Hi, a purchasing group of water and gas utilities is tendering for robot cells that load meter bodies onto test benches. I want us to supply the gripper: pneumatic, with four jaws moving together so that a part is centred from outside or inside. Expect 800 a year. The tender lets them swap any supplier's gripper onto their existing adapters and fingers, and they'll measure a sample against our stated figures.

Each jaw moves 4 mm, in 0.02 s. At 6 bar the jaws together must give 630 N opening and 570 N closing, measured 32 mm above the finger face; fingers go up to 64 mm. Parts weigh up to 2.8 kg and should come back to the same centre within 0.02 mm. At rest a jaw must stand 500 N along the gripper's axis, 20 N m sideways and 25 N m in its travel direction. Air is 2 to 8 bar, and the cells run two shifts beside a drying oven, at 5 to 90 °C and IP40, with purge air for dusty benches. Keep it under 500 g, 50 mm high and inside a 90 mm circle with the jaws open.

The adapter has four tapped M5 holes on a 56 mm circle, midway between the jaws, with screws put in from the jaw side, and two 4 mm pins on a 55 mm circle, 22.5° and 202.5° from a jaw. Each finger has two M3 screws 12 mm apart in seats for 5 mm centring sleeves, 19.7 and 31.7 mm from the centre when closed. Hoses have M5 fittings, but some cells want air straight through the adapter. They stock 4 mm magnetic switches up to 24 mm long and 4 mm inductive ones, and want either to report both ends of travel. We're a machine shop working from bar, with no casting or moulding tools, and one person assembles these at a bench.

**Design reasoning**

**What the jaws really have to carry**

The grip is the smaller load. Opening force per jaw is 630/4 = 157.5 N. The static rating is worse: 25 N m at the end of a 64 mm finger is 391 N, and with the grip on top it is 548 N. The guide's middle lies 70.5 mm below that point, so the guide sees 548 × 70.5 = 39 N m. I size the guides for that with the jaws open, where least of each jaw is still held.

The second case is a part that sits off centre. One jaw meets it first and briefly takes the whole thrust.

**One piston, four ramps**

Four radial cylinders would give the force, but nothing would tie the jaws together, so the part would not be centred. Bell cranks from one central piston would tie them, but each crank adds a pivot and two sliding ends, and their play differs from jaw to jaw. I choose one piston that lifts a cross-shaped wedge hook. All four ramps are ground on one piece, and each runs in an oblique T-slot in its jaw, so the hook both pushes and pulls.

The ramp angle follows from force and height. With friction of 0.15 (8.5°), jaw force is thrust × (1/tan(angle + 8.5°) − 0.15). At 45° the piston's 1,041 N gives 614 N, short before the fingers have cost anything. At 20° the lift grows to 11.3 mm, 4.7 mm more height in both cylinder and cavity, for force nobody asks for. At 32° the factor is 1.02, or 1,060 N. A lift of 6.6 mm gives 4.12 mm at the jaw; the ramps' play takes 0.12 mm, which leaves 4.0 mm.

Fingers then tilt the jaws and add friction. I estimate 685 N opening and 645 N closing at 32 mm, still to be tested.

**How large the bore can be**

The robot's M5 screws pass down through 5.5 mm holes on the 56 mm circle, so their inner edges lie 25.25 mm from the axis. A 50 mm bore would leave 0.25 mm of wall. A 44 mm bore would bring the opening force down to about 600 N. I take 47 mm: the wall is 1.75 mm, and at 8 bar its hoop stress is 0.8 × 23.5/1.75 = 11 MPa. The thrust at 6 bar is 1,041 N up and, with an 11 mm rod, 984 N down.

The piston has a PTFE guide ring and an O-ring. The rod runs in a phosphor-bronze bush pressed into the wall above the cylinder. If one jaw takes everything and friction is low, it pushes back with up to 1,041/tan 32° = 1,666 N, when opening. The bush carries most when open jaws start to close, as the pull then acts nearer the axis: I estimate 2,200 N on its 5.3 mm main land, or 38 MPa at 6 bar and 50 MPa at 8. Phosphor bronze yields only above about 130 MPa, even as cast; its wear is for the two-shift test. The piston lands on the cover when closed and on the bush's flange when open, so no jaw is a stop.

**Guides in a short body**

A jaw with a single flange a side, 2.1 mm deep, would press on its guide with 250 MPa in the 39 N m case. Three ribs a side, at a 3 mm pitch, share it over about 4 mm of flank. With the jaw open, 18.5 mm of rib is still in the guide, so the peak is 6 × 38,600/(18.5² × 8) = 85 MPa. This is why the body widens from 64 mm at the barrel to a 76 mm collar: in a 64 mm body only about 12 mm would be held, and the pressure would more than double.

The jaws are 16MnCr5, milled, case-hardened and ground on all rib flanks. Our wheel reaches only a band of the inner flanks, so a new jaw bears on about half the width, at some 165 MPa, until it has run in. No wheel enters the T-slot, so it is broached to size with 0.05 mm of play a face for the quench's movement.

The hook is 16MnCr5 too, turned, milled, hardened and ground. Its flanges run into the neck in R0.8 reliefs. I estimate 670 MPa there when two jaws share all of 8 bar, against an endurance limit of about 860 MPa.

**Body, cover and small pieces**

Housing, cover and piston are 7075-T6. The fixed pieces come to about 264 g, mostly aluminium; steel is 2.8 times as dense and would break the 500 g limit. At 800 a year, with no casting tools, they are turned from bar and then milled as needed. The housing's guides are broached and hard-anodised, as hardened steel slides in them.

The cover lies metal on metal and is sealed by an O-ring on a spigot inside the bore. The piston's underside is stepped to nest into that spigot. Four M3 screws share 0.8 × 1,735 = 1,390 N at 8 bar, 350 N each.

A laser-cut stainless plate closes the top. The centring sleeves are hardened stainless, ground outside. I buy the O-rings (NBR), guide ring, magnet, dowels, wire inserts and screws.

**Air and switches**

There are no cables or hoses inside. Port A, in the barrel, leads under the piston through a notch in the spigot; port B, in the collar, leads down through the cylinder's roof. Two plugged M3 ports in the mounting face feed the same chambers without hoses, and a third M5 port takes purge air. Passages are 2.5 mm: 11.4 cm³ in 0.02 s through 4.9 mm² is a mean 117 m/s, well below the speed of sound. For almost 2 mm of lift the piston's rim covers part of port A's inlet, so opening starts more slowly.

A ring magnet in the piston works magnetic switches in two slots in the body's side. For inductive switches, two jaws carry an adjustable M2 screw whose head is the cam, with a bracket for the switch under the collar. One cam reports open, the other closed.

**Getting the hook into the jaws**

The bush goes in from below and the jaws from outside, to stand 8 to 12 mm out. The hook comes down until it rests on them. Each jaw is pushed in until its slot stops on the ramp, and the hook is pressed home, drawing all four in. Piston, cover and top plate follow. For new piston and cover seals, the cover comes off from below with the help of two prying gaps, and the jaws stay where they are. For the rod seal, the top plate and the hook must come out too.

**Check against the brief**

- Stroke: 4.0 mm a jaw by calculation, with nothing to spare for the tolerances of the stops. I have to add these up and lengthen the lift to cover them; then to be measured.
- Time of 0.02 s: to be tested.
- Force at 32 mm: to be tested; estimates are 685 and 645 N. At 64 mm the lever to the guide grows from 38.5 to 70.5 mm, and I expect only about 550 and 520 N.
- Part of 2.8 kg: met at 6 bar by calculation. Even 520 N at a friction of 0.1 holds 52 N against a weight of 27 N, but that leaves only 0.9 g for the robot's acceleration. At 2 bar it is missed with smooth fingers, which then hold only 17 N, and the part falls. So each gripper comes with a pressure switch for the supply line, to be wired to the robot's control, that keeps the robot from lifting parts over 0.9 kg (2.8 × 2/6) below 6 bar, unless the fingers are shaped to carry the part's weight.
- Centre within 0.02 mm: not shown. The rod keeps 0.02 mm of play or more in its bush, and the hook can tilt too. Before release I must work out how far that shifts the part, and tighten the fits if it is too much; then to be tested.
- Static loads, one at a time: the guide holds by calculation, as 7075-T6 yields at about 450 MPa at 90 °C. 500 N gives 3 MPa, 20 N m (22 at the guide) gives 22,000/12.4/74 = 24 MPa, and 25 N m with the grip gives 85 MPa run in, or some 165 MPa new. That last case also puts about 2.3 kN on one M3 finger screw, close to the 2.9 kN proof load of class 8.8, so the manual calls for 10.9. All three loads at once could overload even that screw, with about 4.7 kN against its proof load of 4.2 kN. I have to ask the buyer whether they act together; if so, a stronger finger joint must be worked out. A loaded sample must prove it.
- Air at 2 to 8 bar: the hook's strength is met by calculation while at least two jaws share the thrust (670 MPa against 860 MPa), but the stress in the jaws' walls beside the T-slot is still to be worked out; full travel at 2 bar to be tested.
- Size: met as drawn, 43.2 mm high over the sleeves, and an 81.8 mm circle when open, over the outermost cam screw. The longer lift and the stronger hook and jaws must fit in the 6.8 mm of height still free.
- Mass: about 430 g by estimate, before hook and jaws are strengthened; to be weighed with them, as only 70 g are left.
- 5 to 90 °C: the bush keeps 0.014 − 0.006 = 0.008 mm of its tightness when hot; seals and grease to be tested.
- IP40: the largest gap into the guides is 0.6 mm, under the cam holders; to be tested.
- Purge air: met, by its own port.
- Adapter, fingers and hoses: met, with screw holes on a 56 mm circle, 4 mm pin holes on 55 mm, finger seats at 19.7 and 31.7 mm, and M5 ports. Direct air: met by two ports, for which the adapter needs matching holes and seals, and the two hose ports need plugs. Both kinds of switch fit; their switching points are to be tested.
- Two shifts: missed where parts regularly sit off centre. One jaw then takes the full thrust, and the hook's stress rises to about 1,000 MPa at 6 bar and 1,340 MPa at 8, past its endurance limit. Before release I have to work out how thick the hook's flanges and necks, and the jaws' 1.4 mm walls beside the T-slot, which take the same pull, must become for one jaw at 8 bar to leave them all well below 860 MPa. That may cost height and mass, and as these stresses are estimates, the two-shift test must load one jaw alone.
- 800 a year without casting or moulding tools: met. One assembler: the time per gripper is to be tested.

There is no spring or brake, so without a pressure-holding valve a part drops when the air fails. I can't leave that to the cell: each gripper comes with a double check valve that holds grips from outside and inside, to be set in its two air lines, ahead of the adapter where the air comes through that. It has a hand vent, as it keeps the gripper under pressure with the air shut off, and the 0.02 s must be tested with it. I buy this valve and the pressure switch for 8 bar and 90 °C.

One more weak spot stays open: the top plate's screw holes leave 0.46 mm beside the guide grooves, so the jaws' ribs start to bear only outside them. If that wall breaks through in machining, the plate needs M2.5 screws.

The model below doesn't yet have the longer lift, the stronger hook and jaws, the double check valve or the pressure switch.

design.py (build123d, millimetres) builds the pieces and their assembly, and ends with product, the parts list, where each made piece names the folder of its shop programs. Its other words: bodies: what moves as one, the first standing still; joins: how the copies of a body hold; joints: a tree, each at 0 in the pose drawn; flexible: thin and springy; stops: copies that meet at the end of a range; couples: gears, screws, belts and cables; order: each copy with the way it comes from, and how far; show: about six seconds of the product at work; part_of: the larger machine; yearly: how many are made in a year; spec: the ratings, loads, sizes and flows of such a product; aside: pushed off its place meanwhile; drives: what moves each axis; tools: tool points with their payload; tolerances: datums, sizes and fits that matter, by piece. Part 1 of 2:

FILE: design.py
"""Four-jaw pneumatic centric gripper, size 64, with its jaws closed.

Air at port A lifts the piston, and the four ramps of the wedge hook push the jaws out along their toothed guides.
Air at port B draws it down, and the hook pulls them in. Heights count from the mounting face, angles from +x.
"""

import math
from collections import namedtuple

from build123d import *


Tapped = namedtuple("Tapped", "d pitch depth drilled")  # thread, pitch, depth of the thread, depth of the core hole
Csk = namedtuple("Csk", "d pitch length head key")  # countersunk socket screw
Cap = namedtuple("Cap", "d pitch length head key")  # socket cap screw to ISO 4762
Grub = namedtuple("Grub", "d pitch length key")  # set screw to ISO 4026

EDGE = 0.3  # broken edges and lead-ins
TAP_LEAD = 0.1
SEAL_LEAD, SEAL_LEAD_ANGLE = 1.0, 20  # where an O-ring is pushed over an edge
SEAL_RAMP = SEAL_LEAD * math.tan(math.radians(SEAL_LEAD_ANGLE))

# Body
JAWS = 4
HEIGHT = 41.3
BODY_D = 76
BARREL_D = 64
COVER_T = 5
COVER_EDGE = 0.5
SEAM_EDGE = 0.15
COLLAR_Z = 19
COLLAR_ROOT = 0.4
LEDGE_Z = 29.8
LEDGE_ROOT = 0.4
LEDGE_EDGE_R, LEDGE_EDGE_ANGLE = 42, 22  # the chamfer on a ledge's rim follows this arc, and so runs out before the flat
TOP_Z = 40.3
FLAT_R = 33
BEVEL = 3
POCKET_ANGLE = 45
POCKET_W = 9.5
MOUNT_R, MOUNT_D = 28, 5.5  # robot face: four M5 screws to ISO 4762 on a circle of 56
MOUNT_SEAT_D, MOUNT_SEAT_T = 8.6, 0.1
LABEL_ANGLE, LABEL_R = -45, 19.9
LABEL_L, LABEL_W, LABEL_DEPTH = 20.5, 5.4, 0.6
LABEL_T, LABEL_GAP = 0.25, 0.2

# Multi-tooth guide
SLOT_W = 10.4
SLOT_Z = 28.8
TEETH, TOOTH_PITCH, TOOTH_Z = 3, 3, 31.8
GROOVE_W, GROOVE_DEPTH, FLANK_ANGLE = 1.9, 2.1, 14
SIDE_GAP, FLOOR_GAP = 0.1, 0.2
TOOTH_ROUND = 0.5  # roots of the jaw's ribs, and tips of the housing's teeth
GROOVE_ROUND = 0.4  # roots of the housing's teeth, and crests of the jaw's ribs
FLANK_PLAY = 0.04  # the same on all twelve flanks, which the wheel goes over after hardening; the hard anodising takes up 0.015 of it

# Base jaw, closed
STROKE = 4
JAW_W = SLOT_W - 2 * SIDE_GAP
JAW_Z = SLOT_Z + FLOOR_GAP
JAW_H = HEIGHT - JAW_Z
JAW_TAIL_R = 7
JAW_TAIL_H = TOP_Z - FLOOR_GAP - JAW_Z  # passes under the top plate
RIB_R, RIB_STUB, RIB_LEAD_R = 11, 0.45, 5  # all ribs lead in on one arc, and bear only outside the top plate's screws
PAD_R, JAW_END_R = 16.5, 34.9
PAD_EDGE = 0.4
FINGER_PITCH = 12  # finger face of size 50: two M3 with centring sleeves of 5
FINGER_R = [(PAD_R + JAW_END_R + side * FINGER_PITCH) / 2 for side in (-1, 1)]
FINGER_TAP = Tapped(3, 0.5, 8, 9.2)
SLEEVE_D, SLEEVE_BORE, SLEEVE_L = 5, 3.1, 4.35
SLEEVE_SEAT, SLEEVE_PLAY = 2.5, 0.01  # h6 in the H7 seats of jaw and finger
SLEEVE_LEAD, SLEEVE_LEAD_R = 0.6, 0.35
SLEEVE_SEAT_EDGE = 0.25

# Top plate
PLATE_D, PLATE_AF, PLATE_T = 33.6, 32.2, 0.91  # stock gauge
PLATE_SCREW = Csk(3, 0.5, 8, 6, 2)
PLATE_SCREW_R = 13.1
PLATE_HOLE_D = 5  # leaves a land under the countersink
PLATE_TAP = Tapped(3, 0.5, 8.2, 9.4)
PLATE_TAP_LEAD = 0.9  # clears the screw's head
HEAD_SUNK = 0.1  # countersunk heads lie this far under their face

# Wedge hook; ramp sizes count square to the ramp
RAMP_ANGLE = 32  # from the main axis
RAMP_SLOPE = math.tan(math.radians(RAMP_ANGLE))
LIFT = 6.6  # gives the jaws' stroke and takes up the ramps' play
RAMP_R = 19  # where the ramp passes the jaw's underside
RAMP_W, NECK_W = 6.4, 3.6
HOOK_T, HOOK_GROOVE = 2.6, 2.6
NECK_WAIST, NECK_ROOT = 2.4, 0.8  # each flange runs into the neck in a round relief, which is also the grinding wheel's run-out
NECK_ROOT_Y = NECK_WAIST / 2 + NECK_ROOT  # the flanges bear outside it
BLEND_D = 6.35  # ball mill, for the hook's hollow and the jaws' rests
HOLLOW_R, HOLLOW_DEPTH = 12.4, 1.6  # in the hook's head: a tilted jaw bears on the flanges' upper ends, and this leaves them square
LIP_T, NECK_GAP = 2.2, 0.15
RAMP_PLAY = 0.05  # no wheel gets into the T-slot: it is broached to size, and this play takes the quench's movement
T_SLOT_ROUND = 0.5
T_SLOT_W, T_SLOT_T = RAMP_W + 2 * T_SLOT_ROUND, HOOK_T + 2 * RAMP_PLAY
REST_H = 9.9  # the lips end lower than the slot's floor: in assembly the hook rests on them, and the floor is the jaw's stop
REST_R = 9.9  # from here the slot's walls rise from the rest in a blend, with no step at their roots
LIP_R = RAMP_R - REST_H * RAMP_SLOPE - (HOOK_T + RAMP_PLAY) / math.cos(math.radians(RAMP_ANGLE))  # the lips' edge on that rest
LIP_LEAD_L, LIP_LEAD_W, LIP_LEAD_T = 7.2, 1.8, 0.85  # lead-in over that edge
HEAD_Z, HEAD_H, HEAD_D = 27.1, 6.3, 40
CORE_D, CORE_FILLET = 18, 3.5
ROD_D, ROD_PLAY = 11, 0.05  # 0.02 of play or more is left once the bush is pressed in
ROD_RELIEF_D, ROD_RELIEF_W = 10.4, 1.3  # run-out for the grinding wheel
ROD_TAP = Tapped(5, 0.8, 9, 11)
CAVITY_Z, CAVITY_D = 26.8, 20
CAVITY_ARM_W, CAVITY_ARM_R, CAVITY_CORNER = 9, 21, 2.5

# Cover joint: metal on metal, sealed by an O-ring on a spigot in the bore
BORE_D = 47
FLOOR_T = 4.5  # inside the spigot
SPIGOT_H, SPIGOT_BORE, SPIGOT_PLAY = 3.2, 41.6, 0.15  # the dowels locate the cover; anodising takes up 0.07 of this play
COVER_SEAL, COVER_SEAL_Z = (44, 1.5), 6.5
COVER_GROOVE_D, COVER_GROOVE_W = 44.6, 1.85
PRY_W, PRY_DEPTH, PRY_T = 8, 2.4, 0.4
PRY_ANGLES = (-65, 102)  # with the second gap the cover comes off square
FACE_R = 27.5  # circle of the cover screws, dowels and direct port B
COVER_SCREW = Csk(3, 0.5, 10, 6.72, 2)
COVER_HOLE_D = 3.4
COVER_TAP = Tapped(3, 0.5, 6.2, 7.5)
DOWEL_ANGLES = (157.5, 247.5)  # the cover fits one way only
DOWEL_D, DOWEL_L, DOWEL_IN = 3, 8, 5  # ISO 8734
DOWEL_TIGHT, DOWEL_PLAY = 0.02, 0.02  # in the housing, in the cover
DOWEL_REAMED, DOWEL_DRILLED, DOWEL_CORE_D = 5.5, 6.5, 2.8
LOCATE_ANGLES, LOCATE_D = (22.5, 202.5), 4  # robot face: 4 H7 for the adapter's pins to ISO 8734

# Piston; its heights count from its lower stop boss
PISTON_PLAY = 0.4  # only guide ring and seal touch the bore
PISTON_BOSS_D, PISTON_BOSS_H = 20, 0.5  # air gets under the rest of the face
RIM_H, RIM_LAND, PISTON_FOOT_D = 4.1, 0.8, 37  # the rim lies over the cover's spigot, and the foot inside it
GUIDE_GROOVE_D, GUIDE_GROOVE_W = 44, 2
GUIDE_PLAY, GUIDE_END_PLAY, GUIDE_SLIT = 0.07, 0.1, 1.5  # anodising takes up 0.04 of the play in the bore
PISTON_SEAL, PISTON_GROOVE_D, PISTON_GROOVE_W = (43, 2), 43.6, 2.5
GUIDE_H = RIM_H + RIM_LAND + GUIDE_GROOVE_W / 2
PISTON_SEAL_H = GUIDE_H + (GUIDE_GROOVE_W + PISTON_GROOVE_W) / 2 + RIM_LAND
PISTON_H = PISTON_SEAL_H + PISTON_GROOVE_W / 2 + RIM_LAND
HUB_D, HUB_H = 19.5, 7.2  # the sunk hub lands on the rod bush
PISTON_SEAT, PISTON_SEAT_D = 2.8, 10.98  # pilot for the rod
PISTON_SCREW = Csk(5, 0.8, 12, 11.2, 3)
PISTON_HOLE_D = 5.5
SCREW_SEAL = (PISTON_SCREW.d, 1.5)
SCREW_SEAL_D, SCREW_SEAL_T = 8.7, 1.2
MAGNET_D, MAGNET_BORE, MAGNET_T = 40, 34, 2  # a piston ring magnet, which its supplier grinds to order
MAGNET_SEAT = 2.2  # in the piston's upper face, so that the ring travels about the middle of the C-slots
GLUE_GAP = 1  # on the diameter: a soft bond, in which the warm piston grows without straining the ring
ROOF_GAP = 0.3  # over the piston at the end of its stroke
ROOF_Z = FLOOR_T + PISTON_H + LIFT + ROOF_GAP
ROD_Z = FLOOR_T + HUB_H - PISTON_SEAT
ROD_L = HEAD_Z - ROD_Z

# Rod bush: with the piston's guide ring it carries the hook when one jaw meets the work first; its heights count from its stop face
BUSH_D, BUSH_TIGHT, BUSH_FLANGE_D = 16, 0.05, 18.5  # h7 in an H7 seat, which holds it and seals the rod side when warm too
BUSH_Z = FLOOR_T + HUB_H + LIFT
BUSH_FLANGE_H, BUSH_L = ROOF_Z - BUSH_Z, CAVITY_Z - BUSH_Z
ROD_SEAL, ROD_SEAL_H = (ROD_D, 1.5), 1.9
ROD_GROOVE_D, ROD_GROOVE_W = 13.45, 2

# Air; the side ports take M5 x 0.8 fittings with a stud of 4 and a sealing face of 8
Port = namedtuple("Port", "angle z r")
PORT_A = Port(-65, 12, BARREL_D / 2)
PORT_B = Port(-25, 23.5, BODY_D / 2)
PORT_S = Port(25, 25.3, BODY_D / 2)  # purge
PORT_TAP = Tapped(5, 0.8, 4.5, 5.7)
SPOT_D, SPOT_T = 8.2, 0.3
AIR_D = 2.5  # all passages
INLET_Z, INLET_SLOPE, INLET_L = 8.9, 30, 4  # passage A rises from the bore, between cover seal and piston seal, to its port
NOTCH_W, NOTCH_T = 3.2, 0.9  # in the spigot, in front of that passage
AIR_RISE = 0.8  # passages B and S lie this far over their ports' axes, clear of the cylinder's roof
AIR_B_R, DROP_B_R = 19.5, 21  # where passage B ends, and where it turns down
FEED_A_R = 15  # direct ports M3 in the mounting face: A goes through the cover's floor, B up the housing's wall
FEED_SEAL, FEED_SEAL_D, FEED_SEAL_T = (3, 1), 5.3, 0.75  # where B crosses the cover joint
FEED_PLUG = Grub(3, 0.5, 3, 1.5)  # shuts a direct port
FEED_TAP = Tapped(3, 0.5, 4.1, COVER_T)  # the thread runs out inside the cover, so that a plug cannot be screwed through
PURGE_PLUG = Grub(5, 0.8, 3, 2.5)

# C-slots of the usual 4 mm profile; drop-in magnetic switches to 24 long go in from the side, nose down for closed and nose up for open
WINDOW_ANGLE, WINDOW_W, WINDOW_CORNER = 115, 11.6, 2.5
C_SLOT_ANGLES, C_SLOT_R = (65, WINDOW_ANGLE), 29
C_SLOT_D, C_SLOT_MOUTH, C_SLOT_Z = 4.2, 3.2, 35
LANE_W, LANE_R = 6.4, 32.5  # lays a slot open through the collar
C_MOUTH_Z = 33.2  # centre of the round top of mouth and lane

# Cams and seats for 4 mm inductive switches
SENSED_ANGLES, SENSOR_R, SWITCH_D = (0, 90), 35, 4.1
CAM_SCREW = Cap(2, 0.4, 10, 3.8, 1.5)  # its head is the switching cam, set with a key from the rim
CAM_Z, CAM_SHORT = 25.8, 0.8  # a cam comes up to its switch at one end of the stroke, and stops this far short of the axis
CAM_SET_R = (SENSOR_R - CAM_SHORT - STROKE - CAM_SCREW.d / 2, SENSOR_R + CAM_SHORT - CAM_SCREW.d / 2)  # under the heads: open, closed
CAM_LOCK_D, CAM_LOCK_L = 2.5, 3  # screw-locking wire insert, whose polygonal turn springs onto the cam's thread
CAM_LOCK_GRIP = 0.04
CAM_WAY_W, CAM_WAY_Z, CAM_WAY_R = 5, 24.2, 21
CAM_GROOVE_W, CAM_GROOVE_Z, CAM_GROOVE_R = 3.2, 23.2, 26  # in the way's floor; the switch stops under the ledges beside it
SWITCH_GAP = 0.5
SWITCH_STOP_Z = CAM_Z - CAM_SCREW.head / 2 - SWITCH_GAP
HOLDER_SCREW = Cap(2, 0.4, 5, 3.8, 1.5)
HOLDER_R, HOLDER_TAP = 23.6, Tapped(2, 0.4, 4.1, 5.3)
HOLDER_W, HOLDER_T, HOLDER_HOLE_D = 4.4, 1.6, 2.2
HOLDER_CORNER, HOLDER_GAP = 1.6, 0.05  # it is keyed in a pocket under the jaw
HOLDER_Z = JAW_Z + HOLDER_T
LUG_X, LUG_L, LUG_H = 2.1, 3, 6.8
HOLDER_L = HOLDER_W / 2 + LUG_X + LUG_L
FOOT_W, FOOT_H = 2.9, 0.6  # the lug's foot runs in the groove of the cam's way
BRACKET_H, BRACKET_GAP, BRACKET_BACK, BRACKET_FRONT = 5, 0.1, 5, 9.5
BRACKET_SCREW = Cap(2.5, 0.45, 10, 4.5, 2)
BRACKET_SCREW_ANGLE, BRACKET_HOLE_D = 11, 2.7
BRACKET_TAP = Tapped(2.5, 0.45, 6, 7.2)
CLAMP_SCREW = Grub(3, 0.5, 3, 1.5)

ON_BASE = (Align.CENTER, Align.CENTER, Align.MIN)
HANGING = (Align.CENTER, Align.CENTER, Align.MAX)
JAW_ANGLES = [k * 360 / JAWS for k in range(JAWS)]
POCKET_ANGLES = [POCKET_ANGLE + a for a in JAW_ANGLES]
PLATE_SCREW_ANGLES = POCKET_ANGLES[::2]


def polar(r, angle):
    return r * math.cos(math.radians(angle)), r * math.sin(math.radians(angle))


def from_above(r, angles, z):
    return [Pos(*polar(r, a), z) for a in angles]


def from_below(r, angles, z):
    return [place * Rot(180, 0, 0) for place in from_above(r, angles, z)]


def from_outside(angle, r, z):
    """On the body's side, with z pointing outward and y up."""
    return Plane((*polar(r, angle), z), x_dir=(*polar(1, angle + 90), 0), z_dir=(*polar(1, angle), 0))


def direct_ports(z):
    return from_below(FEED_A_R, [PORT_A.angle], z) + from_below(FACE_R, [PORT_B.angle], z)


def inlet_plane():
    """Where passage A meets the bore, with z pointing back along the drill."""
    c, s = polar(1, INLET_SLOPE)
    return Plane((*polar(BORE_D / 2, PORT_A.angle), INLET_Z), z_dir=(*polar(-c, PORT_A.angle), -s))


def ramp_plane(base_z):
    """Across a ramp, for a piece whose origin lies at base_z: x points out of the ramp's face, z runs up it."""
    c, s = polar(1, RAMP_ANGLE)
    return Plane((RAMP_R, 0, JAW_Z - base_z), x_dir=(c, 0, s), z_dir=(-s, 0, c))


def tooth_side(gap=0, play=0, base_z=0):
    """The three teeth of one side of a guide, from below: the housing's grooves, or with gap and play the jaw's ribs."""
    points, slope = [], math.tan(math.radians(FLANK_ANGLE))
    root, tip = SLOT_W / 2 - gap, SLOT_W / 2 + GROOVE_DEPTH - gap
    for k in range(TEETH):
        for y, side in ((root, -1), (tip, -1), (tip, 1), (root, 1)):
            half = GROOVE_W / 2 - (y - SLOT_W / 2) * slope - play
            points.append((y, TOOTH_Z + k * TOOTH_PITCH + side * half - base_z))
    return points


def both_sides(half):
    return half + [(-y, z) for y, z in reversed(half)]


def guide_outline():
    wall = SLOT_W / 2
    return both_sides([(wall, SLOT_Z), *tooth_side(), (wall, TOP_Z - EDGE), (wall + 2 * EDGE, TOP_Z + EDGE)])


def tooth_corners(sketch, wall, base_z=0):
    """The corners of a section where flanks meet a wall, a groove's bottom or a rib's crest."""
    low, high = TOOTH_Z - TOOTH_PITCH / 2 - base_z, TOOTH_Z + (TEETH - 0.5) * TOOTH_PITCH - base_z
    return [v for v in sketch.vertices() if math.isclose(abs(v.X), wall) and low < v.Y < high]


def turned(outline):
    with BuildPart() as solid:
        with BuildSketch(Plane.XZ):
            Polygon(*outline, align=None)
        revolve(axis=Axis.Z)
    return solid.part


def point(d):
    """Length of a twist drill's point."""
    return d / 2 / math.tan(math.radians(59))


def drilled(d, depth, lead=0):
    """The room of a drilled hole, from z = 0 down."""
    mouth = [(d / 2 + lead, 0), (d / 2, -lead)] if lead else [(d / 2, 0)]
    return turned([(0, 0), *mouth, (d / 2, -depth), (0, -depth - point(d))])


def tapped(tap, lead=TAP_LEAD):
    """The room of a blind tapped hole, from z = 0 down."""
    r, core = tap.d / 2, (tap.d - tap.pitch) / 2
    return turned([(0, 0), (r + lead, 0), (r, -lead), (r, -tap.depth), (core, -tap.depth), (core, -tap.drilled), (0, -tap.drilled - point(2 * core))])


def ledge_cut():
    """What is milled away between two jaws, toward +x: flat, bevel and U pocket."""
    high, far = TOP_Z - LEDGE_Z, BODY_D / 2 + BEVEL
    with BuildPart() as cut:
        with BuildSketch(Plane.XY.offset(LEDGE_Z)):
            with Locations((FLAT_R, 0)):
                Rectangle(far - FLAT_R, BODY_D, align=(Align.MIN, Align.CENTER))
            SlotCenterPoint(((MOUNT_R + FLAT_R) / 2, 0), (MOUNT_R, 0), POCKET_W)
        extrude(amount=high + 1)
        fillet(cut.faces().sort_by(Axis.Z)[0].edges(), LEDGE_ROOT)
        with BuildSketch(Plane.XZ):
            Polygon((FLAT_R, TOP_Z - BEVEL), (far, TOP_Z - BEVEL), (far, TOP_Z + 1), (FLAT_R - BEVEL - 1, TOP_Z + 1), align=None)
        extrude(amount=BODY_D / 2, both=True)
        with BuildSketch(Plane.XY.offset(TOP_Z - EDGE)):
            SlotCenterPoint(((MOUNT_R + FLAT_R) / 2, 0), (MOUNT_R, 0), POCKET_W)
        extrude(amount=2 * EDGE, taper=-45)
    return cut.part


def ledge_edge():
    """The chamfer on the rim of a ledge, toward +x."""
    centre, half = BODY_D / 2 - EDGE - LEDGE_EDGE_R, LEDGE_EDGE_ANGLE
    with BuildPart() as cut:
        with BuildSketch(Plane((centre, 0, LEDGE_Z), x_dir=(*polar(1, -half), 0), z_dir=(*polar(1, -half - 90), 0))):
            Polygon((LEDGE_EDGE_R - EDGE, EDGE), (LEDGE_EDGE_R + 2 * EDGE, -2 * EDGE), (LEDGE_EDGE_R + 2 * EDGE, EDGE), align=None)
        revolve(axis=Axis((centre, 0, 0), (0, 0, 1)), revolution_arc=2 * half)
    return cut.part


def window_outline():
    """The window in the collar over a C-slot: its back continues the flat above it."""
    flat = POCKET_ANGLE + 90
    skew = math.radians(flat - WINDOW_ANGLE)
    side = Vector(*polar(WINDOW_W / 2, WINDOW_ANGLE + 90))
    corner = side + Vector(*polar((FLAT_R - WINDOW_W / 2 * math.sin(skew)) / math.cos(skew), WINDOW_ANGLE))
    return [corner + Vector(*polar(2 * WINDOW_W, flat - 90)), corner, corner + Vector(*polar(WINDOW_W, WINDOW_ANGLE))]


def make_housing():
    barrel, body, bore, seat = BARREL_D / 2, BODY_D / 2, BORE_D / 2, BUSH_D / 2
    with BuildPart() as housing:
        # Turned body with cylinder, seat for the rod bush and wedge cavity
        with BuildSketch(Plane.XZ) as section:
            Polygon(
                (bore + SEAL_RAMP, COVER_T), (barrel - SEAM_EDGE, COVER_T), (barrel, COVER_T + SEAM_EDGE),
                (barrel, COLLAR_Z), (body - EDGE, COLLAR_Z), (body, COLLAR_Z + EDGE), (body, TOP_Z - EDGE), (body - EDGE, TOP_Z),
                (CAVITY_D / 2 + EDGE, TOP_Z), (CAVITY_D / 2, TOP_Z - EDGE), (CAVITY_D / 2, CAVITY_Z), (seat, CAVITY_Z),
                (seat, ROOF_Z + EDGE), (seat + EDGE, ROOF_Z), (bore, ROOF_Z), (bore, COVER_T + SEAL_LEAD),
                align=None,
            )
            fillet(section.vertices().sort_by_distance((barrel, COLLAR_Z))[0], COLLAR_ROOT)
        revolve(axis=Axis.Z)

        # Flats, bevels and pockets between the jaws, and the mounting holes in them
        with PolarLocations(0, JAWS, POCKET_ANGLE):
            add(ledge_cut(), mode=Mode.SUBTRACT)
            add(ledge_edge(), mode=Mode.SUBTRACT)
        with Locations(from_above(MOUNT_R, POCKET_ANGLES, LEDGE_Z)):
            Cylinder(MOUNT_SEAT_D / 2, MOUNT_SEAT_T, align=HANGING, mode=Mode.SUBTRACT)
        with Locations(from_above(MOUNT_R, POCKET_ANGLES, LEDGE_Z - MOUNT_SEAT_T)):
            add(drilled(MOUNT_D, LEDGE_Z, EDGE), mode=Mode.SUBTRACT)

        # Toothed guides, and room under them for the wedge hook's arms
        for plane in (Plane.YZ, Plane.XZ):
            with BuildSketch(plane) as guide:
                Polygon(*guide_outline(), align=None)
                fillet(tooth_corners(guide, SLOT_W / 2), TOOTH_ROUND)
                fillet(tooth_corners(guide, SLOT_W / 2 + GROOVE_DEPTH), GROOVE_ROUND)
            extrude(amount=BODY_D, both=True, mode=Mode.SUBTRACT)
        with BuildSketch(Plane.XY.offset(CAVITY_Z)):
            for angle in (0, 90):
                RectangleRounded(2 * CAVITY_ARM_R, CAVITY_ARM_W, CAVITY_CORNER, rotation=angle)
        extrude(amount=SLOT_Z - CAVITY_Z, mode=Mode.SUBTRACT)

        # Top face: threads for the top plate, recess for the name plate
        with Locations(from_above(PLATE_SCREW_R, PLATE_SCREW_ANGLES, TOP_Z)):
            add(tapped(PLATE_TAP, PLATE_TAP_LEAD), mode=Mode.SUBTRACT)
        with BuildSketch(Plane.XY.offset(TOP_Z)):
            with PolarLocations(LABEL_R, 1, LABEL_ANGLE):
                SlotOverall(LABEL_L, LABEL_W, rotation=90)
        extrude(amount=-LABEL_DEPTH, mode=Mode.SUBTRACT)

        # Underside: threads and dowel holes for the cover, and two gaps to pry it off
        with Locations(from_below(FACE_R, JAW_ANGLES, COVER_T)):
            add(tapped(COVER_TAP), mode=Mode.SUBTRACT)
        with Locations(from_below(FACE_R, DOWEL_ANGLES, COVER_T)):
            add(drilled(DOWEL_D - DOWEL_TIGHT, DOWEL_REAMED, EDGE), mode=Mode.SUBTRACT)
            add(drilled(DOWEL_CORE_D, DOWEL_DRILLED), mode=Mode.SUBTRACT)
        with BuildSketch(Plane.XY.offset(COVER_T)):
            for angle in PRY_ANGLES:
                with PolarLocations(barrel, 1, angle):
                    SlotOverall(PRY_W, 2 * PRY_DEPTH, rotation=90)
        extrude(amount=PRY_T, mode=Mode.SUBTRACT)

        # Ports with their spot faces
        for port in (PORT_A, PORT_B, PORT_S):
            with Locations(from_outside(port.angle, port.r - SPOT_T, port.z)):
                Cylinder(SPOT_D / 2, 2 * SPOT_T, align=ON_BASE, mode=Mode.SUBTRACT)
                add(tapped(PORT_TAP), mode=Mode.SUBTRACT)
        # A leads under the piston, B through the cylinder's roof and to its direct port, S into the wedge cavity
        with Locations(inlet_plane().offset(AIR_D)):
            add(drilled(AIR_D, AIR_D + INLET_L), mode=Mode.SUBTRACT)
        for port, end in ((PORT_B, AIR_B_R), (PORT_S, CAVITY_D / 2)):
            with Locations(from_outside(port.angle, port.r, port.z + AIR_RISE)):
                add(drilled(AIR_D, port.r - end), mode=Mode.SUBTRACT)
        with Locations(from_below(DROP_B_R, [PORT_B.angle], ROOF_Z)):
            add(drilled(AIR_D, PORT_B.z + AIR_RISE - ROOF_Z), mode=Mode.SUBTRACT)
        with Locations(from_below(FACE_R, [PORT_B.angle], COVER_T)):
            add(drilled(AIR_D, PORT_B.z + AIR_RISE - COVER_T), mode=Mode.SUBTRACT)
            Cylinder(FEED_SEAL_D / 2, FEED_SEAL_T, align=HANGING, mode=Mode.SUBTRACT)

        # Window in the collar
        with BuildSketch(Plane.XY.offset(COLLAR_Z)) as window:
            Polygon(*window_outline(), align=None)
            fillet(window.vertices().sort_by_distance((0, 0))[0], WINDOW_CORNER)
        extrude(amount=TOP_Z - BEVEL - COLLAR_Z, dir=(0, 0, 1), mode=Mode.SUBTRACT)

        # C-slots, open to the side up to the bevel
        with Locations(from_below(C_SLOT_R, C_SLOT_ANGLES, COVER_T)):
            add(drilled(C_SLOT_D, C_SLOT_Z - COVER_T), mode=Mode.SUBTRACT)
        for angle in C_SLOT_ANGLES:
            for r, width in ((C_SLOT_R, C_SLOT_MOUTH), (LANE_R, LANE_W)):
                with BuildSketch(from_outside(angle, r, 0)):
                    SlotCenterToCenter(2 * C_MOUTH_Z, width, rotation=90)
                extrude(amount=body - r, mode=Mode.SUBTRACT)

        # Under two jaws: the cam's way with its groove, the seat of the switch and the bracket's thread
        for width, z, r in ((CAM_WAY_W, CAM_WAY_Z, CAM_WAY_R), (CAM_GROOVE_W, CAM_GROOVE_Z, CAM_GROOVE_R)):
            with BuildSketch(Plane.XY.offset(z)):
                for angle in SENSED_ANGLES:
                    SlotCenterPoint(polar(body, angle), polar(r, angle), width)
            extrude(amount=SLOT_Z - z, mode=Mode.SUBTRACT)
        with Locations(from_above(SENSOR_R, SENSED_ANGLES, COLLAR_Z)):
            Cylinder(SWITCH_D / 2, SWITCH_STOP_Z - COLLAR_Z, align=ON_BASE, mode=Mode.SUBTRACT)
        with Locations(from_below(SENSOR_R, [a + BRACKET_SCREW_ANGLE for a in SENSED_ANGLES], COLLAR_Z)):
            add(tapped(BRACKET_TAP), mode=Mode.SUBTRACT)
    return housing.part


def make_cover():
    r, spigot, inside, top = BARREL_D / 2, (BORE_D - SPIGOT_PLAY) / 2, SPIGOT_BORE / 2, COVER_T + SPIGOT_H
    with BuildPart() as cover:
        with BuildSketch(Plane.XZ):
            Polygon(
                (0, 0), (r - COVER_EDGE, 0), (r, COVER_EDGE), (r, COVER_T - SEAM_EDGE), (r - SEAM_EDGE, COVER_T), (spigot, COVER_T),
                (spigot, top - EDGE), (spigot - EDGE, top), (inside + EDGE, top), (inside, top - EDGE), (inside, FLOOR_T), (0, FLOOR_T),
                align=None,
            )
            with Locations((COVER_GROOVE_D / 2, COVER_SEAL_Z)):
                Rectangle(r, COVER_GROOVE_W, align=(Align.MIN, Align.CENTER), mode=Mode.SUBTRACT)
        revolve(axis=Axis.Z)
        with Locations(from_below(MOUNT_R, POCKET_ANGLES, 0)):
            Hole(MOUNT_D / 2)
        with Locations(from_below(FACE_R, JAW_ANGLES, 0)):
            CounterSinkHole(COVER_HOLE_D / 2, COVER_SCREW.head / 2 + HEAD_SUNK, counter_sink_angle=90)
        with Locations(from_below(FACE_R, LOCATE_ANGLES, 0)):
            CounterSinkHole(LOCATE_D / 2, LOCATE_D / 2 + EDGE, counter_sink_angle=90)
        with Locations(from_above(FACE_R, DOWEL_ANGLES, COVER_T)):
            CounterSinkHole((DOWEL_D + DOWEL_PLAY) / 2, DOWEL_D / 2 + EDGE, counter_sink_angle=90)

        # Direct ports M3, and the notch that lets the air of port A over the spigot
        with Locations(direct_ports(0)):
            add(tapped(FEED_TAP), mode=Mode.SUBTRACT)
        with BuildSketch(Plane.XY.offset(top)):
            with PolarLocations(spigot, 1, PORT_A.angle):
                Rectangle(BORE_D - SPIGOT_BORE + NOTCH_W, NOTCH_W)
        extrude(amount=-NOTCH_T, mode=Mode.SUBTRACT)

        # The C-slots run on through the cover
        with BuildSketch():
            for angle in C_SLOT_ANGLES:
                with PolarLocations(C_SLOT_R, 1, angle):
                    Circle(C_SLOT_D / 2)
                    Rectangle(r, C_SLOT_MOUTH, align=(Align.MIN, Align.CENTER))
        extrude(amount=COVER_T, mode=Mode.SUBTRACT)
    return cover.part


def make_rod_bush():
    bore, r, flange = ROD_D / 2, (BUSH_D + BUSH_TIGHT) / 2, BUSH_FLANGE_D / 2
    with BuildPart() as bush:
        with BuildSketch(Plane.XZ):
            Polygon(
                (bore + EDGE, 0), (flange - EDGE, 0), (flange, EDGE), (flange, BUSH_FLANGE_H), (r, BUSH_FLANGE_H), (r, BUSH_L - 2 * EDGE), (r - EDGE, BUSH_L),
                (bore + EDGE, BUSH_L), (bore, BUSH_L - EDGE), (bore, EDGE),
                align=None,
            )
            with Locations((0, ROD_SEAL_H)):
                Rectangle(ROD_GROOVE_D, ROD_GROOVE_W, mode=Mode.SUBTRACT)
        revolve(axis=Axis.Z)
    return bush.part


def make_piston():
    r, boss, foot, hub = (BORE_D - PISTON_PLAY) / 2, PISTON_BOSS_D / 2, PISTON_FOOT_D / 2, HUB_D / 2
    recess, floor = (MAGNET_D + GLUE_GAP) / 2, PISTON_H - MAGNET_SEAT
    with BuildPart() as piston:
        with BuildSketch(Plane.XZ):
            Polygon(
                (0, 0), (boss, 0), (boss + PISTON_BOSS_H, PISTON_BOSS_H), (foot - EDGE, PISTON_BOSS_H), (foot, PISTON_BOSS_H + EDGE), (foot, RIM_H),
                (r - EDGE, RIM_H), (r, RIM_H + EDGE), (r, PISTON_H - EDGE), (r - EDGE, PISTON_H),
                (recess + EDGE, PISTON_H), (recess, PISTON_H - EDGE), (recess, floor), (hub + EDGE, floor), (hub, floor - EDGE), (hub, HUB_H), (0, HUB_H),
                align=None,
            )
            for d, width, z in ((GUIDE_GROOVE_D, GUIDE_GROOVE_W, GUIDE_H), (PISTON_GROOVE_D, PISTON_GROOVE_W, PISTON_SEAL_H)):
                with Locations((d / 2, z)):
                    Rectangle(r, width, align=(Align.MIN, Align.CENTER), mode=Mode.SUBTRACT)
        revolve(axis=Axis.Z)
        # Seat for the rod, with the pocket for the screw's seal under it
        with Locations((0, 0, HUB_H)):
            CounterSinkHole(PISTON_SEAT_D / 2, PISTON_SEAT_D / 2 + EDGE, PISTON_SEAT, 90)
            Cylinder(SCREW_SEAL_D / 2, PISTON_SEAT + SCREW_SEAL_T, align=HANGING, mode=Mode.SUBTRACT)
        with Locations(Rot(180, 0, 0)):
            CounterSinkHole(PISTON_HOLE_D / 2, PISTON_SCREW.head / 2 + HEAD_SUNK, counter_sink_angle=90)
    return piston.part


def cross_sketch():
    """The wedge hook's head from above."""
    with BuildSketch() as cross:
        Circle(CORE_D / 2)
        for angle in (0, 90):
            Rectangle(BODY_D, RAMP_W, rotation=angle)
        fillet(cross.vertices().sort_by_distance((0, 0))[: 2 * JAWS], CORE_FILLET)
    return cross.sketch


def make_wedge_hook():
    rod, head = (ROD_D - ROD_PLAY) / 2, HEAD_D / 2
    with BuildPart() as hook:
        with BuildSketch(Plane.XZ):
            Polygon(
                (0, 0), (rod - SEAL_RAMP, 0), (rod, SEAL_LEAD), (rod, ROD_L - ROD_RELIEF_W), (ROD_RELIEF_D / 2, ROD_L - ROD_RELIEF_W),
                (ROD_RELIEF_D / 2, ROD_L), (head, ROD_L), (head, ROD_L + HEAD_H), (0, ROD_L + HEAD_H),
                align=None,
            )
            with Locations((HOLLOW_R, ROD_L + HEAD_H - HOLLOW_DEPTH + BLEND_D / 2)):
                Circle(BLEND_D / 2, mode=Mode.SUBTRACT)
        revolve(axis=Axis.Z)
        extrude(cross_sketch(), amount=HEIGHT, mode=Mode.INTERSECT)
        # Each arm ends in a ramp, with a groove in both flanks for the jaw's lips
        for angle in JAW_ANGLES:
            with BuildSketch(Plane(Rot(0, 0, angle) * ramp_plane(ROD_Z).location)):
                Rectangle(HEAD_H, JAW_W, align=(Align.MIN, Align.CENTER))
                with Locations((-HOOK_T - HOOK_GROOVE / 2, 0)):
                    Rectangle(HOOK_GROOVE, JAW_W)
                    Rectangle(HOOK_GROOVE, NECK_W, mode=Mode.SUBTRACT)
                with Locations((-HOOK_T - NECK_ROOT, 0)):
                    Rectangle(NECK_ROOT, 2 * NECK_ROOT_Y, align=(Align.MIN, Align.CENTER), mode=Mode.SUBTRACT)
                    with GridLocations(0, 2 * NECK_ROOT_Y, 1, 2):
                        Circle(NECK_ROOT)
            extrude(amount=JAW_H, both=True, mode=Mode.SUBTRACT)
        with Locations(Rot(180, 0, 0)):
            add(tapped(ROD_TAP), mode=Mode.SUBTRACT)
    return hook.part


def holder_pocket():
    """Under a jaw; its round corners lie beyond the holder's square nose."""
    with BuildSketch() as pocket:
        with Locations((HOLDER_R - HOLDER_W / 2 - HOLDER_GAP, 0)):
            RectangleRounded(HOLDER_L + HOLDER_CORNER + 2 * HOLDER_GAP, HOLDER_W + 2 * HOLDER_GAP, HOLDER_CORNER + HOLDER_GAP, align=(Align.MIN, Align.CENTER))
    return pocket.sketch


def jaw_section():
    """Across a jaw, with its underside on the x axis."""
    side = JAW_W / 2
    with BuildSketch() as section:
        Polygon(*both_sides([(side, 0), *tooth_side(SIDE_GAP, FLANK_PLAY, JAW_Z), (side, JAW_H)]), align=None)
        fillet(tooth_corners(section, side, JAW_Z), TOOTH_ROUND)
        fillet(tooth_corners(section, side + GROOVE_DEPTH, JAW_Z), GROOVE_ROUND)
    return section.sketch


def make_jaw():
    """Its origin lies on the gripper's axis, level with its underside."""
    side = JAW_W / 2
    with BuildPart() as jaw:
        with BuildSketch(Plane.YZ.offset(JAW_TAIL_R)):
            add(jaw_section())
        extrude(amount=JAW_END_R - JAW_TAIL_R, dir=(1, 0, 0))
        with Locations((PAD_R, 0, JAW_TAIL_H)):
            Box(PAD_R, JAW_W, JAW_H, align=(Align.MAX, Align.CENTER, Align.MIN), mode=Mode.SUBTRACT)
        chamfer(jaw.faces().sort_by(Axis.Z)[-1].edges(), PAD_EDGE)

        # Lead-in of the ribs
        with BuildSketch():
            with GridLocations(0, 2 * (side + RIB_STUB + RIB_LEAD_R), 1, 2):
                SlotCenterToCenter(2 * RIB_R, 2 * RIB_LEAD_R)
        extrude(amount=JAW_H, mode=Mode.SUBTRACT)

        # Oblique end with the T-slot for the wedge hook
        with BuildSketch(ramp_plane(JAW_Z)):
            with Locations((RAMP_PLAY, 0)):
                RectangleRounded(T_SLOT_T, T_SLOT_W, T_SLOT_ROUND, align=(Align.MAX, Align.CENTER))
                Rectangle(JAW_H, NECK_W + 2 * NECK_GAP, align=(Align.MAX, Align.CENTER))
            with Locations((-HOOK_T - RAMP_PLAY - LIP_T, 0)):
                Rectangle(JAW_H, 2 * JAW_W, align=(Align.MAX, Align.CENTER))
        extrude(amount=2 * JAW_H, both=True, mode=Mode.SUBTRACT)

        # Rest on top of the lips, with lead-ins for the hook's neck and flanges
        with BuildSketch(Plane.XZ):
            with Locations((0, REST_H + BLEND_D / 2)):
                SlotCenterToCenter(2 * REST_R, BLEND_D)
        extrude(amount=JAW_W, both=True, mode=Mode.SUBTRACT)
        with BuildSketch(Plane.XY.offset(REST_H)):
            Rectangle(2 * (LIP_R + LIP_LEAD_W), NECK_W + 2 * (NECK_GAP + EDGE))
        extrude(amount=-LIP_LEAD_T, taper=45, mode=Mode.SUBTRACT)
        with BuildSketch(Plane.XY.offset(REST_H)):
            with Locations((LIP_R - EDGE + LIP_LEAD_W / 2, 0)):
                SlotOverall(LIP_LEAD_L, LIP_LEAD_W, rotation=90)
        extrude(amount=-LIP_LEAD_T, taper=45, mode=Mode.SUBTRACT)

        # Finger face
        with Locations([(r, 0, JAW_H) for r in FINGER_R]):
            add(tapped(FINGER_TAP), mode=Mode.SUBTRACT)
            CounterSinkHole(SLEEVE_D / 2, SLEEVE_D / 2 + SLEEVE_SEAT_EDGE, SLEEVE_SEAT, 90)

        # Pocket and thread for a cam holder
        extrude(holder_pocket(), amount=HOLDER_T, mode=Mode.SUBTRACT)
        with Locations(from_below(HOLDER_R, [0], HOLDER_T)):
            add(tapped(HOLDER_TAP), mode=Mode.SUBTRACT)
    return jaw.part


def make_sleeve():
    r, bore = (SLEEVE_D - SLEEVE_PLAY) / 2, SLEEVE_BORE / 2
    with BuildPart() as sleeve:
        with BuildSketch(Plane.XZ):
            Polygon(
                (bore, 0), (r - SLEEVE_LEAD_R, 0), (r, SLEEVE_LEAD), (r, SLEEVE_L - SLEEVE_LEAD), (r - SLEEVE_LEAD_R, SLEEVE_L), (bore, SLEEVE_L),
                align=None,
            )
        revolve(axis=Axis.Z)
    return sleeve.part


def plate_sketch():
    with BuildSketch() as sketch:
        Circle(PLATE_D / 2)
        Rectangle(PLATE_AF, PLATE_AF, mode=Mode.INTERSECT)
    return sketch.sketch


def make_top_plate():
    with BuildPart() as plate:
        extrude(plate_sketch(), amount=PLATE_T)
        with Locations(from_above(PLATE_SCREW_R, PLATE_SCREW_ANGLES, PLATE_T)):
            CounterSinkHole(PLATE_HOLE_D / 2, PLATE_SCREW.head / 2 + HEAD_SUNK, counter_sink_angle=90)
    return plate.part


def make_name_plate():
    with BuildPart() as label:
        with BuildSketch():
            SlotOverall(LABEL_L - 2 * LABEL_GAP, LABEL_W - 2 * LABEL_GAP, rotation=90)
        extrude(amount=LABEL_T)
    return label.part


CAM_AT = from_outside(0, LUG_X + LUG_L, CAM_Z - HOLDER_Z).location


def holder_sketch():
    """A cam holder from above, about its screw."""
    with BuildSketch() as sketch:
        with Locations((-HOLDER_W / 2, 0)):
            Rectangle(HOLDER_L, HOLDER_W, align=(Align.MIN, Align.CENTER))
        fillet(sketch.vertices().group_by(Axis.X)[0], HOLDER_CORNER)
    return sketch.sketch


def make_cam_holder():
    """Its origin is on its screw, on the face that lies against the jaw."""
    with BuildPart() as holder:
        extrude(holder_sketch(), amount=-LUG_H)
        with Locations((LUG_X, 0, -HOLDER_T)):
            Box(2 * HOLDER_W, 2 * HOLDER_W, LUG_H, align=(Align.MAX, Align.CENTER, Align.MAX), mode=Mode.SUBTRACT)
        with BuildSketch(Plane.XY.offset(-LUG_H)):
            Rectangle(2 * HOLDER_L, HOLDER_W)
            Rectangle(2 * HOLDER_L, FOOT_W, mode=Mode.SUBTRACT)
        extrude(amount=FOOT_H, mode=Mode.SUBTRACT)
        Hole(HOLDER_HOLE_D / 2)
        with Locations(CAM_AT):
            Hole(CAM_LOCK_D / 2)
    return holder.part


def bracket_sketch():
    """A piece of the ring under the collar, about the switch's axis; its hollow side lies along the barrel."""
    with BuildSketch() as sketch:
        with Locations((-SENSOR_R, 0)):
            Circle(BODY_D / 2 - BRACKET_GAP)
            Circle(BARREL_D / 2 + BRACKET_GAP, mode=Mode.SUBTRACT)
        with Locations((0, -BRACKET_BACK)):
            Rectangle(SENSOR_R, BRACKET_BACK + BRACKET_FRONT, align=(Align.CENTER, Align.MIN), mode=Mode.INTERSECT)
    return sketch.sketch


BRACKET_SCREW_AT = Vector(*polar(SENSOR_R, BRACKET_SCREW_ANGLE)) - Vector(SENSOR_R, 0)
CLAMP_AT = Pos(0, -BRACKET_BACK, -BRACKET_H / 2) * Rot(90, 0, 0)


def make_bracket():
    """Its origin is on the switch's axis, on the face that lies against the collar."""
    with BuildPart() as bracket:
        extrude(bracket_sketch(), amount=-BRACKET_H)
        chamfer(bracket.faces().sort_by(Axis.Z)[-1].edges(), EDGE)
        Hole(SWITCH_D / 2)
        with Locations(BRACKET_SCREW_AT):
            Hole(BRACKET_HOLE_D / 2)
        with Locations(CLAMP_AT):
            Cylinder(CLAMP_SCREW.d / 2, BRACKET_BACK, align=HANGING, mode=Mode.SUBTRACT)
    return bracket.part


# Bought parts


def socket(key, depth, z=0):
    with BuildPart() as room:
        with BuildSketch(Plane.XY.offset(z)):
            RegularPolygon(key / 2, 6, major_radius=False)
        extrude(amount=-depth)
    return room.part


def make_countersunk_screw(size):
    r, tip = size.d / 2, 0.1 * size.d
    with BuildPart() as screw:
        add(turned([(0, 0), (size.head / 2, 0), (r, r - size.head / 2), (r, tip - size.length), (r - tip, -size.length), (0, -size.length)]))
        add(socket(size.key, 0.44 * size.d), mode=Mode.SUBTRACT)
    return screw.part


def make_cap_screw(size):
    with BuildPart() as screw:
        Cylinder(size.head / 2, size.d, align=ON_BASE)
        Cylinder(size.d / 2, size.length, align=HANGING)
        ends = screw.edges().filter_by(GeomType.CIRCLE).sort_by(Axis.Z)
        chamfer([ends[0], ends[-1]], 0.1 * size.d)
        add(socket(size.key, 0.55 * size.d, size.d), mode=Mode.SUBTRACT)
    return screw.part


def make_set_screw(size):
    with BuildPart() as screw:
        Cylinder(size.d / 2, size.length, align=HANGING)
        chamfer(screw.edges().sort_by(Axis.Z)[0], 0.12 * size.d)
        add(socket(size.key, 0.39 * size.length), mode=Mode.SUBTRACT)
    return screw.part


def make_dowel():
    with BuildPart() as dowel:
        Cylinder(DOWEL_D / 2, DOWEL_L, align=ON_BASE)
        chamfer(dowel.edges().filter_by(GeomType.CIRCLE), EDGE)
    return dowel.part


def make_o_ring(bore, cord):
    with BuildPart() as ring:
        Torus((bore + cord) / 2, cord / 2)
    return ring.part


def make_guide_ring():
    with BuildPart() as ring:
        Cylinder((BORE_D - GUIDE_PLAY) / 2, GUIDE_GROOVE_W - GUIDE_END_PLAY)
        Hole(GUIDE_GROOVE_D / 2)
        with Locations((0, BORE_D / 2)):
            Box(GUIDE_SLIT, BORE_D / 2, BORE_D, rotation=(0, 45, 0), mode=Mode.SUBTRACT)
    return ring.part


def make_cam_lock():
    with BuildPart() as insert:
        Cylinder(CAM_LOCK_D / 2, CAM_LOCK_L)
        Hole(CAM_SCREW.d / 2)
        Cylinder(CAM_LOCK_D / 2, CAM_SCREW.pitch)
        Hole((CAM_SCREW.d - CAM_LOCK_GRIP) / 2)
    return insert.part


def make_magnet():
    with BuildPart() as magnet:
        Cylinder(MAGNET_D / 2, MAGNET_T, align=ON_BASE)
        Hole(MAGNET_BORE / 2)
        chamfer(magnet.edges().filter_by(GeomType.CIRCLE), EDGE)
    return magnet.part

if __name__ == "__main__":
    jaw, sleeve, holder, bracket, dowel = make_jaw(), make_sleeve(), make_cam_holder(), make_bracket(), make_dowel()
    plate_screw, cover_screw = make_countersunk_screw(PLATE_SCREW), make_countersunk_screw(COVER_SCREW)
    cam_screw, holder_screw, bracket_screw = make_cap_screw(CAM_SCREW), make_cap_screw(HOLDER_SCREW), make_cap_screw(BRACKET_SCREW)
    feed_plug, clamp_screw, cam_lock = make_set_screw(FEED_PLUG), make_set_screw(CLAMP_SCREW), make_cam_lock()
    brackets = [Rot(0, 0, a) * Pos(SENSOR_R, 0, COLLAR_Z) for a in SENSED_ANGLES]
    assembly = Compound(children=[
        Location() * make_housing(),  # Housing-1
        Location() * make_cover(),  # Bottom cover-1
        Pos(0, 0, COVER_SEAL_Z) * make_o_ring(*COVER_SEAL),  # Cover seal-1
        Pos(*polar(FACE_R, PORT_B.angle), COVER_T + FEED_SEAL_T / 2) * make_o_ring(*FEED_SEAL),  # Feed seal-1
        *[place * dowel for place in from_above(FACE_R, DOWEL_ANGLES, COVER_T + DOWEL_IN - DOWEL_L)],  # Dowel
        *[place * cover_screw for place in from_below(FACE_R, JAW_ANGLES, HEAD_SUNK)],  # Cover screw
        *[place * feed_plug for place in direct_ports(EDGE)],  # Feed plug
        from_outside(PORT_S.angle, PORT_S.r - SPOT_T, PORT_S.z).location * make_set_screw(PURGE_PLUG),  # Purge plug-1
        Pos(0, 0, BUSH_Z) * make_rod_bush(),  # Rod bush-1
        Pos(0, 0, BUSH_Z + ROD_SEAL_H) * make_o_ring(*ROD_SEAL),  # Rod seal-1
        Pos(0, 0, FLOOR_T) * make_piston(),  # Piston-1
        Pos(0, 0, FLOOR_T + GUIDE_H) * make_guide_ring(),  # Guide ring-1
        Pos(0, 0, FLOOR_T + PISTON_SEAL_H) * make_o_ring(*PISTON_SEAL),  # Piston seal-1
        Pos(0, 0, ROD_Z - SCREW_SEAL_T / 2) * make_o_ring(*SCREW_SEAL),  # Screw seal-1
        Pos(0, 0, FLOOR_T + PISTON_H - MAGNET_SEAT) * make_magnet(),  # Switch magnet-1
        Pos(0, 0, FLOOR_T + HEAD_SUNK) * Rot(180, 0, 0) * make_countersunk_screw(PISTON_SCREW),  # Piston screw-1
        Pos(0, 0, ROD_Z) * make_wedge_hook(),  # Wedge hook-1
        *[Rot(0, 0, a) * Pos(0, 0, JAW_Z) * jaw for a in JAW_ANGLES],  # Base jaw
        *[Pos(*polar(r, a), HEIGHT - SLEEVE_SEAT) * sleeve for a in JAW_ANGLES for r in FINGER_R],  # Centring sleeve
        *[Rot(0, 0, a) * Pos(HOLDER_R, 0, HOLDER_Z) * holder for a in SENSED_ANGLES],  # Cam holder
        *[from_outside(a, HOLDER_R + LUG_X + LUG_L / 2, CAM_Z).location * cam_lock for a in SENSED_ANGLES],  # Cam lock
        *[place * holder_screw for place in from_below(HOLDER_R, SENSED_ANGLES, JAW_Z)],  # Holder screw
        *[from_outside(a, r, CAM_Z).location * cam_screw for a, r in zip(SENSED_ANGLES, CAM_SET_R)],  # Cam screw
        *[place * bracket for place in brackets],  # Sensor bracket
        *[place * Pos(BRACKET_SCREW_AT) * Pos(0, 0, -BRACKET_H) * Rot(180, 0, 0) * bracket_screw for place in brackets],  # Bracket screw
        *[place * CLAMP_AT * clamp_screw for place in brackets],  # Clamp screw
        Pos(0, 0, TOP_Z) * make_top_plate(),  # Top plate-1
        *[place * plate_screw for place in from_above(PLATE_SCREW_R, PLATE_SCREW_ANGLES, TOP_Z + PLATE_T - HEAD_SUNK)],  # Plate screw
        Rot(0, 0, LABEL_ANGLE) * Pos(LABEL_R, 0, TOP_Z - LABEL_DEPTH) * make_name_plate(),  # Name plate-1
    ])


def copies(name, count):
    return [f"{name}-{k + 1}" for k in range(count)]


def outward(angle, length=1):
    return [round(v, 4) for v in (*polar(length, angle), 0)]


def screw(standard, size):
    return {"bought": f"{standard} M{size.d:g}x{size.length:g}", "finish": "black steel"}


def o_ring(size):
    return {"bought": "ORING {:g}x{:g}".format(*size), "material": "rubber NBR", "finish": "black rubber"}


UP, DOWN = [0, 0, 1], [0, 0, -1]
BAR, PEAK_BAR = 6, 8  # nominal and highest working pressure
OPENING_FORCE, FINGER_L = 630, 64
JAW_FZ, JAW_MX, JAW_MY = 500, 20000, 25000
FINGER_TIP = [sum(FINGER_R) / 2, 0, TOP_Z + FINGER_L]
THRUST = round(BAR / 10 * math.pi / 4 * (BORE_D**2 - ROD_D**2))  # N, closing
PEAK_THRUST = round(THRUST * PEAK_BAR / BAR)
JAW_NAMES = [f"jaw {k + 1}" for k in range(JAWS)]
JAW_COPIES = copies("Base jaw", JAWS)
SLEEVES = [[f"Centring sleeve-{2 * k + n}" for n in (1, 2)] for k in range(JAWS)]
JAW_WAIT = 9.5  # how far out the jaws stand when the hook is set on their rests; 8 to 12 will do
HOLDERS = [[f"Cam holder-{k + 1}", f"Cam lock-{k + 1}", f"Holder screw-{k + 1}"] if k < len(SENSED_ANGLES) else [] for k in range(JAWS)]
CAMS = [[f"Cam screw-{k + 1}"] if k < len(SENSED_ANGLES) else [] for k in range(JAWS)]

# Supply: air at 2 to 8 bar from the cell's 5/2 valve, to port A (opens) and port B (closes); purge air at 0.5 to 1 bar to port S.
# The gripper has no electrics: the 24 V switches, their leads and the stop circuit belong to the cell.
product = {
    "name": "Four-jaw pneumatic centric gripper, size 64",
    "yearly": 800,
    "part_of": "handling robot",
    "pieces": {
        "Housing": {"folder": "housing", "material": "aluminium 7075-T6", "finish": "#c4a682 anodised aluminium"},
        "Bottom cover": {"folder": "bottom_cover", "material": "aluminium 7075-T6", "finish": "#7d6048 anodised aluminium"},
        "Rod bush": {"folder": "rod_bush", "material": "phosphor bronze", "finish": "bronze"},
        "Piston": {"folder": "piston", "material": "aluminium 7075-T6", "finish": "anodised aluminium"},
        "Wedge hook": {"folder": "wedge_hook", "material": "case-hardening steel 16MnCr5", "finish": "ground steel"},
        "Base jaw": {"folder": "base_jaw", "material": "case-hardening steel 16MnCr5", "finish": "blackened steel"},
        "Centring sleeve": {"folder": "centring_sleeve", "material": "stainless steel 420", "finish": "stainless steel"},
        "Top plate": {"folder": "top_plate", "material": "stainless steel 304", "finish": "stainless steel"},
        "Name plate": {"folder": "name_plate", "material": "PET", "finish": "#0b5cf0 plastic"},
        "Cam holder": {"folder": "cam_holder", "material": "aluminium 6061-T6", "finish": "black anodised aluminium"},
        "Sensor bracket": {"folder": "sensor_bracket", "material": "aluminium 6061-T6", "finish": "black anodised aluminium"},
        "Dowel": {"bought": f"hardened dowel pin {DOWEL_D} m6 x {DOWEL_L}, steel, ISO 8734", "material": "hardened steel, 60 HRC", "finish": "ground steel", "grams": 0.44},
        "Switch magnet": {"bought": f"ring magnet {MAGNET_D} x {MAGNET_BORE} x {MAGNET_T}, magnetised along, neodymium N42H", "material": "neodymium magnet", "finish": "nickel", "grams": 5.2},
        "Guide ring": {
            "bought": f"piston guide ring {BORE_D} x {GUIDE_GROOVE_D} x {GUIDE_GROOVE_W}, bronze-filled PTFE, scarf cut", "material": "PTFE", "finish": "#6b4a2f plastic", "grams": 1.2, "flexible": True,
        },
        "Cam lock": {
            "bought": f"screw-locking wire thread insert DIN 8140-B M{CAM_SCREW.d} x {LUG_L}", "material": "stainless steel 304", "finish": "stainless steel", "grams": 0.03,
            "threads": [
                {"male": male, "d": d, "pitch": CAM_SCREW.pitch, "from": [0, 0, CAM_LOCK_L / 2], "to": [0, 0, -CAM_LOCK_L / 2]} for male, d in ((True, CAM_LOCK_D), (False, CAM_SCREW.d))
            ],
        },
        "Cover seal": o_ring(COVER_SEAL),
        "Feed seal": o_ring(FEED_SEAL),
        "Rod seal": o_ring(ROD_SEAL),
        "Piston seal": o_ring(PISTON_SEAL),
        "Screw seal": o_ring(SCREW_SEAL),
        "Piston screw": screw("ISO10642", PISTON_SCREW),
        "Cover screw": screw("ISO10642", COVER_SCREW),
        "Plate screw": {
            "bought": f"countersunk socket screw DIN 7991 M{PLATE_SCREW.d}x{PLATE_SCREW.length}, A2", "material": "stainless steel 304", "finish": "stainless steel", "grams": 0.55,
            "threads": [{"male": True, "d": PLATE_SCREW.d, "pitch": PLATE_SCREW.pitch, "from": [0, 0, (PLATE_SCREW.d - PLATE_SCREW.head) / 2], "to": [0, 0, -PLATE_SCREW.length]}],
        },
        "Cam screw": screw("ISO4762", CAM_SCREW),
        "Holder screw": screw("ISO4762", HOLDER_SCREW),
        "Bracket screw": screw("ISO4762", BRACKET_SCREW),
        "Clamp screw": screw("ISO4026", CLAMP_SCREW),
        "Feed plug": screw("ISO4026", FEED_PLUG),
        "Purge plug": screw("ISO4026", PURGE_PLUG),
    },
    "bodies": {
        "housing": ["Housing-1"],
        "piston": ["Piston-1", "Guide ring-1", "Piston seal-1", "Screw seal-1", "Switch magnet-1", "Piston screw-1", "Wedge hook-1"],
        **{name: [copy, *sleeves, *holder, *cam] for name, copy, sleeves, holder, cam in zip(JAW_NAMES, JAW_COPIES, SLEEVES, HOLDERS, CAMS)},
    },
    "joins": [
        *[[dowel, "Housing-1", "press"] for dowel in copies("Dowel", 2)],
        # Anaerobic retaining compound seals the turning marks in the bush's seat
        ["Rod bush-1", "Housing-1", "press"],
        # The sleeves are a push fit, and are shut in once a finger is screwed on
        *[[sleeve, jaw, "rests"] for jaw, sleeves in zip(JAW_COPIES, SLEEVES) for sleeve in sleeves],
        # Neutral-cure silicone of about 30 Shore A, round its outside only; the ring lies dry on the floor of its recess, centred by a jig until it has set
        ["Switch magnet-1", "Piston-1", "glue"],
        ["Name plate-1", "Housing-1", "glue"],
    ],
    "joints": [
        {"name": "piston", "type": "slide", "on": "housing", "moves": "piston", "at": [0, 0, ROOF_Z], "axis": UP, "range": [0, LIFT]},
        *[
            {"name": name, "type": "slide", "on": "housing", "moves": name, "at": [*polar(FINGER_R[0], a), TOOTH_Z + TOOTH_PITCH], "axis": outward(a), "range": [0, LIFT * RAMP_SLOPE]}
            for name, a in zip(JAW_NAMES, JAW_ANGLES)
        ],
    ],
    "stops": [
        {"joint": "piston", "at": 0, "between": ["Piston-1", "Bottom cover-1"]},
        {"joint": "piston", "at": LIFT, "between": ["Piston-1", "Rod bush-1"]},
    ],
    "couples": [{"follows": name, "drive": "piston", "ratio": RAMP_SLOPE, "between": [copy, "Wedge hook-1"]} for name, copy in zip(JAW_NAMES, JAW_COPIES)],
    "drives": [{"joint": "piston", "by": ["Housing-1", "Piston-1"], "rated": THRUST, "peak": PEAK_THRUST, "speed": round(LIFT / 0.02), "brake": False}],
    "tools": [{"on": "Base jaw-1", "at": [0, 0, HEIGHT + FINGER_L / 2], "payload_kg": 2.8}],
    "order": [
        {"put": ["Housing-1"]},
        {"put": copies("Dowel", 2), "from": DOWN, "travel": 10},
        {"group": "bush", "steps": [{"put": ["Rod bush-1"]}, {"put": ["Rod seal-1"], "from": DOWN, "travel": 6}]},
        {"put": ["@bush"], "from": DOWN, "travel": 25},
        *[
            {"group": f"holder {k}", "steps": [{"put": [f"Cam holder-{k}"]}, {"put": [f"Cam lock-{k}"], "from": outward(a), "travel": 5}]}
            for k, a in enumerate(SENSED_ANGLES, 1)
        ],
        *[
            {"group": name, "steps": [
                {"put": [copy]},
                {"put": sleeves, "from": UP, "travel": 5},
                *[{"put": [piece], "from": DOWN, "travel": 10} for piece in (f"@holder {k}", f"Holder screw-{k}") if holder],
            ]}
            for k, (name, copy, sleeves, holder) in enumerate(zip(JAW_NAMES, JAW_COPIES, SLEEVES, HOLDERS), 1)
        ],
        *[{"put": [f"@{name}"], "from": outward(a), "travel": 35} for name, a in zip(JAW_NAMES, JAW_ANGLES)],
        # The hook comes down, its rod piloted in the bush, until it lies on the rests of the waiting jaws. Each jaw in turn is pushed in until
        # the floor of its T-slot stops on the ramp. The hook is then pressed home, and draws all four jaws in with it.
        {"put": ["Wedge hook-1"], "from": UP, "travel": 35,
         "aside": {piece: outward(a, JAW_WAIT) for a, copy, sleeves, holder in zip(JAW_ANGLES, JAW_COPIES, SLEEVES, HOLDERS) for piece in (copy, *sleeves, *holder)}},
        {"group": "piston", "steps": [
            {"put": ["Piston-1"]},
            {"put": ["Guide ring-1"], "from": DOWN, "travel": 8},
            {"put": ["Switch magnet-1", "Piston seal-1", "Screw seal-1"], "from": UP, "travel": 10},
        ]},
        {"put": ["@piston"], "from": DOWN, "travel": 18},
        {"put": ["Piston screw-1"], "from": DOWN, "travel": 18},
        {"put": ["Feed seal-1"], "from": DOWN, "travel": 6},
        {"group": "cover", "steps": [{"put": ["Bottom cover-1"]}, {"put": ["Cover seal-1"], "from": UP, "travel": 6}]},
        {"put": ["@cover"], "from": DOWN, "travel": 10},
        {"put": copies("Cover screw", JAWS) + copies("Feed plug", 2), "from": DOWN, "travel": 15},
        {"put": ["Top plate-1", "Name plate-1"], "from": UP, "travel": 6},
        {"put": copies("Plate screw", 2), "from": UP, "travel": 10},
        {"put": ["Purge plug-1"], "from": outward(PORT_S.angle), "travel": 6},
        *[
            step
            for k, a in enumerate(SENSED_ANGLES, 1)
            for step in (
                {"put": [f"Cam screw-{k}"], "from": outward(a), "travel": 18},
                {"group": f"bracket {k}", "steps": [{"put": [f"Sensor bracket-{k}"]}, {"put": [f"Clamp screw-{k}"], "from": outward(a - 90), "travel": 6}]},
                {"put": [f"@bracket {k}"], "from": DOWN, "travel": 22},
            )
        ],
        {"put": copies("Bracket screw", 2), "from": DOWN, "travel": 26},
    ],
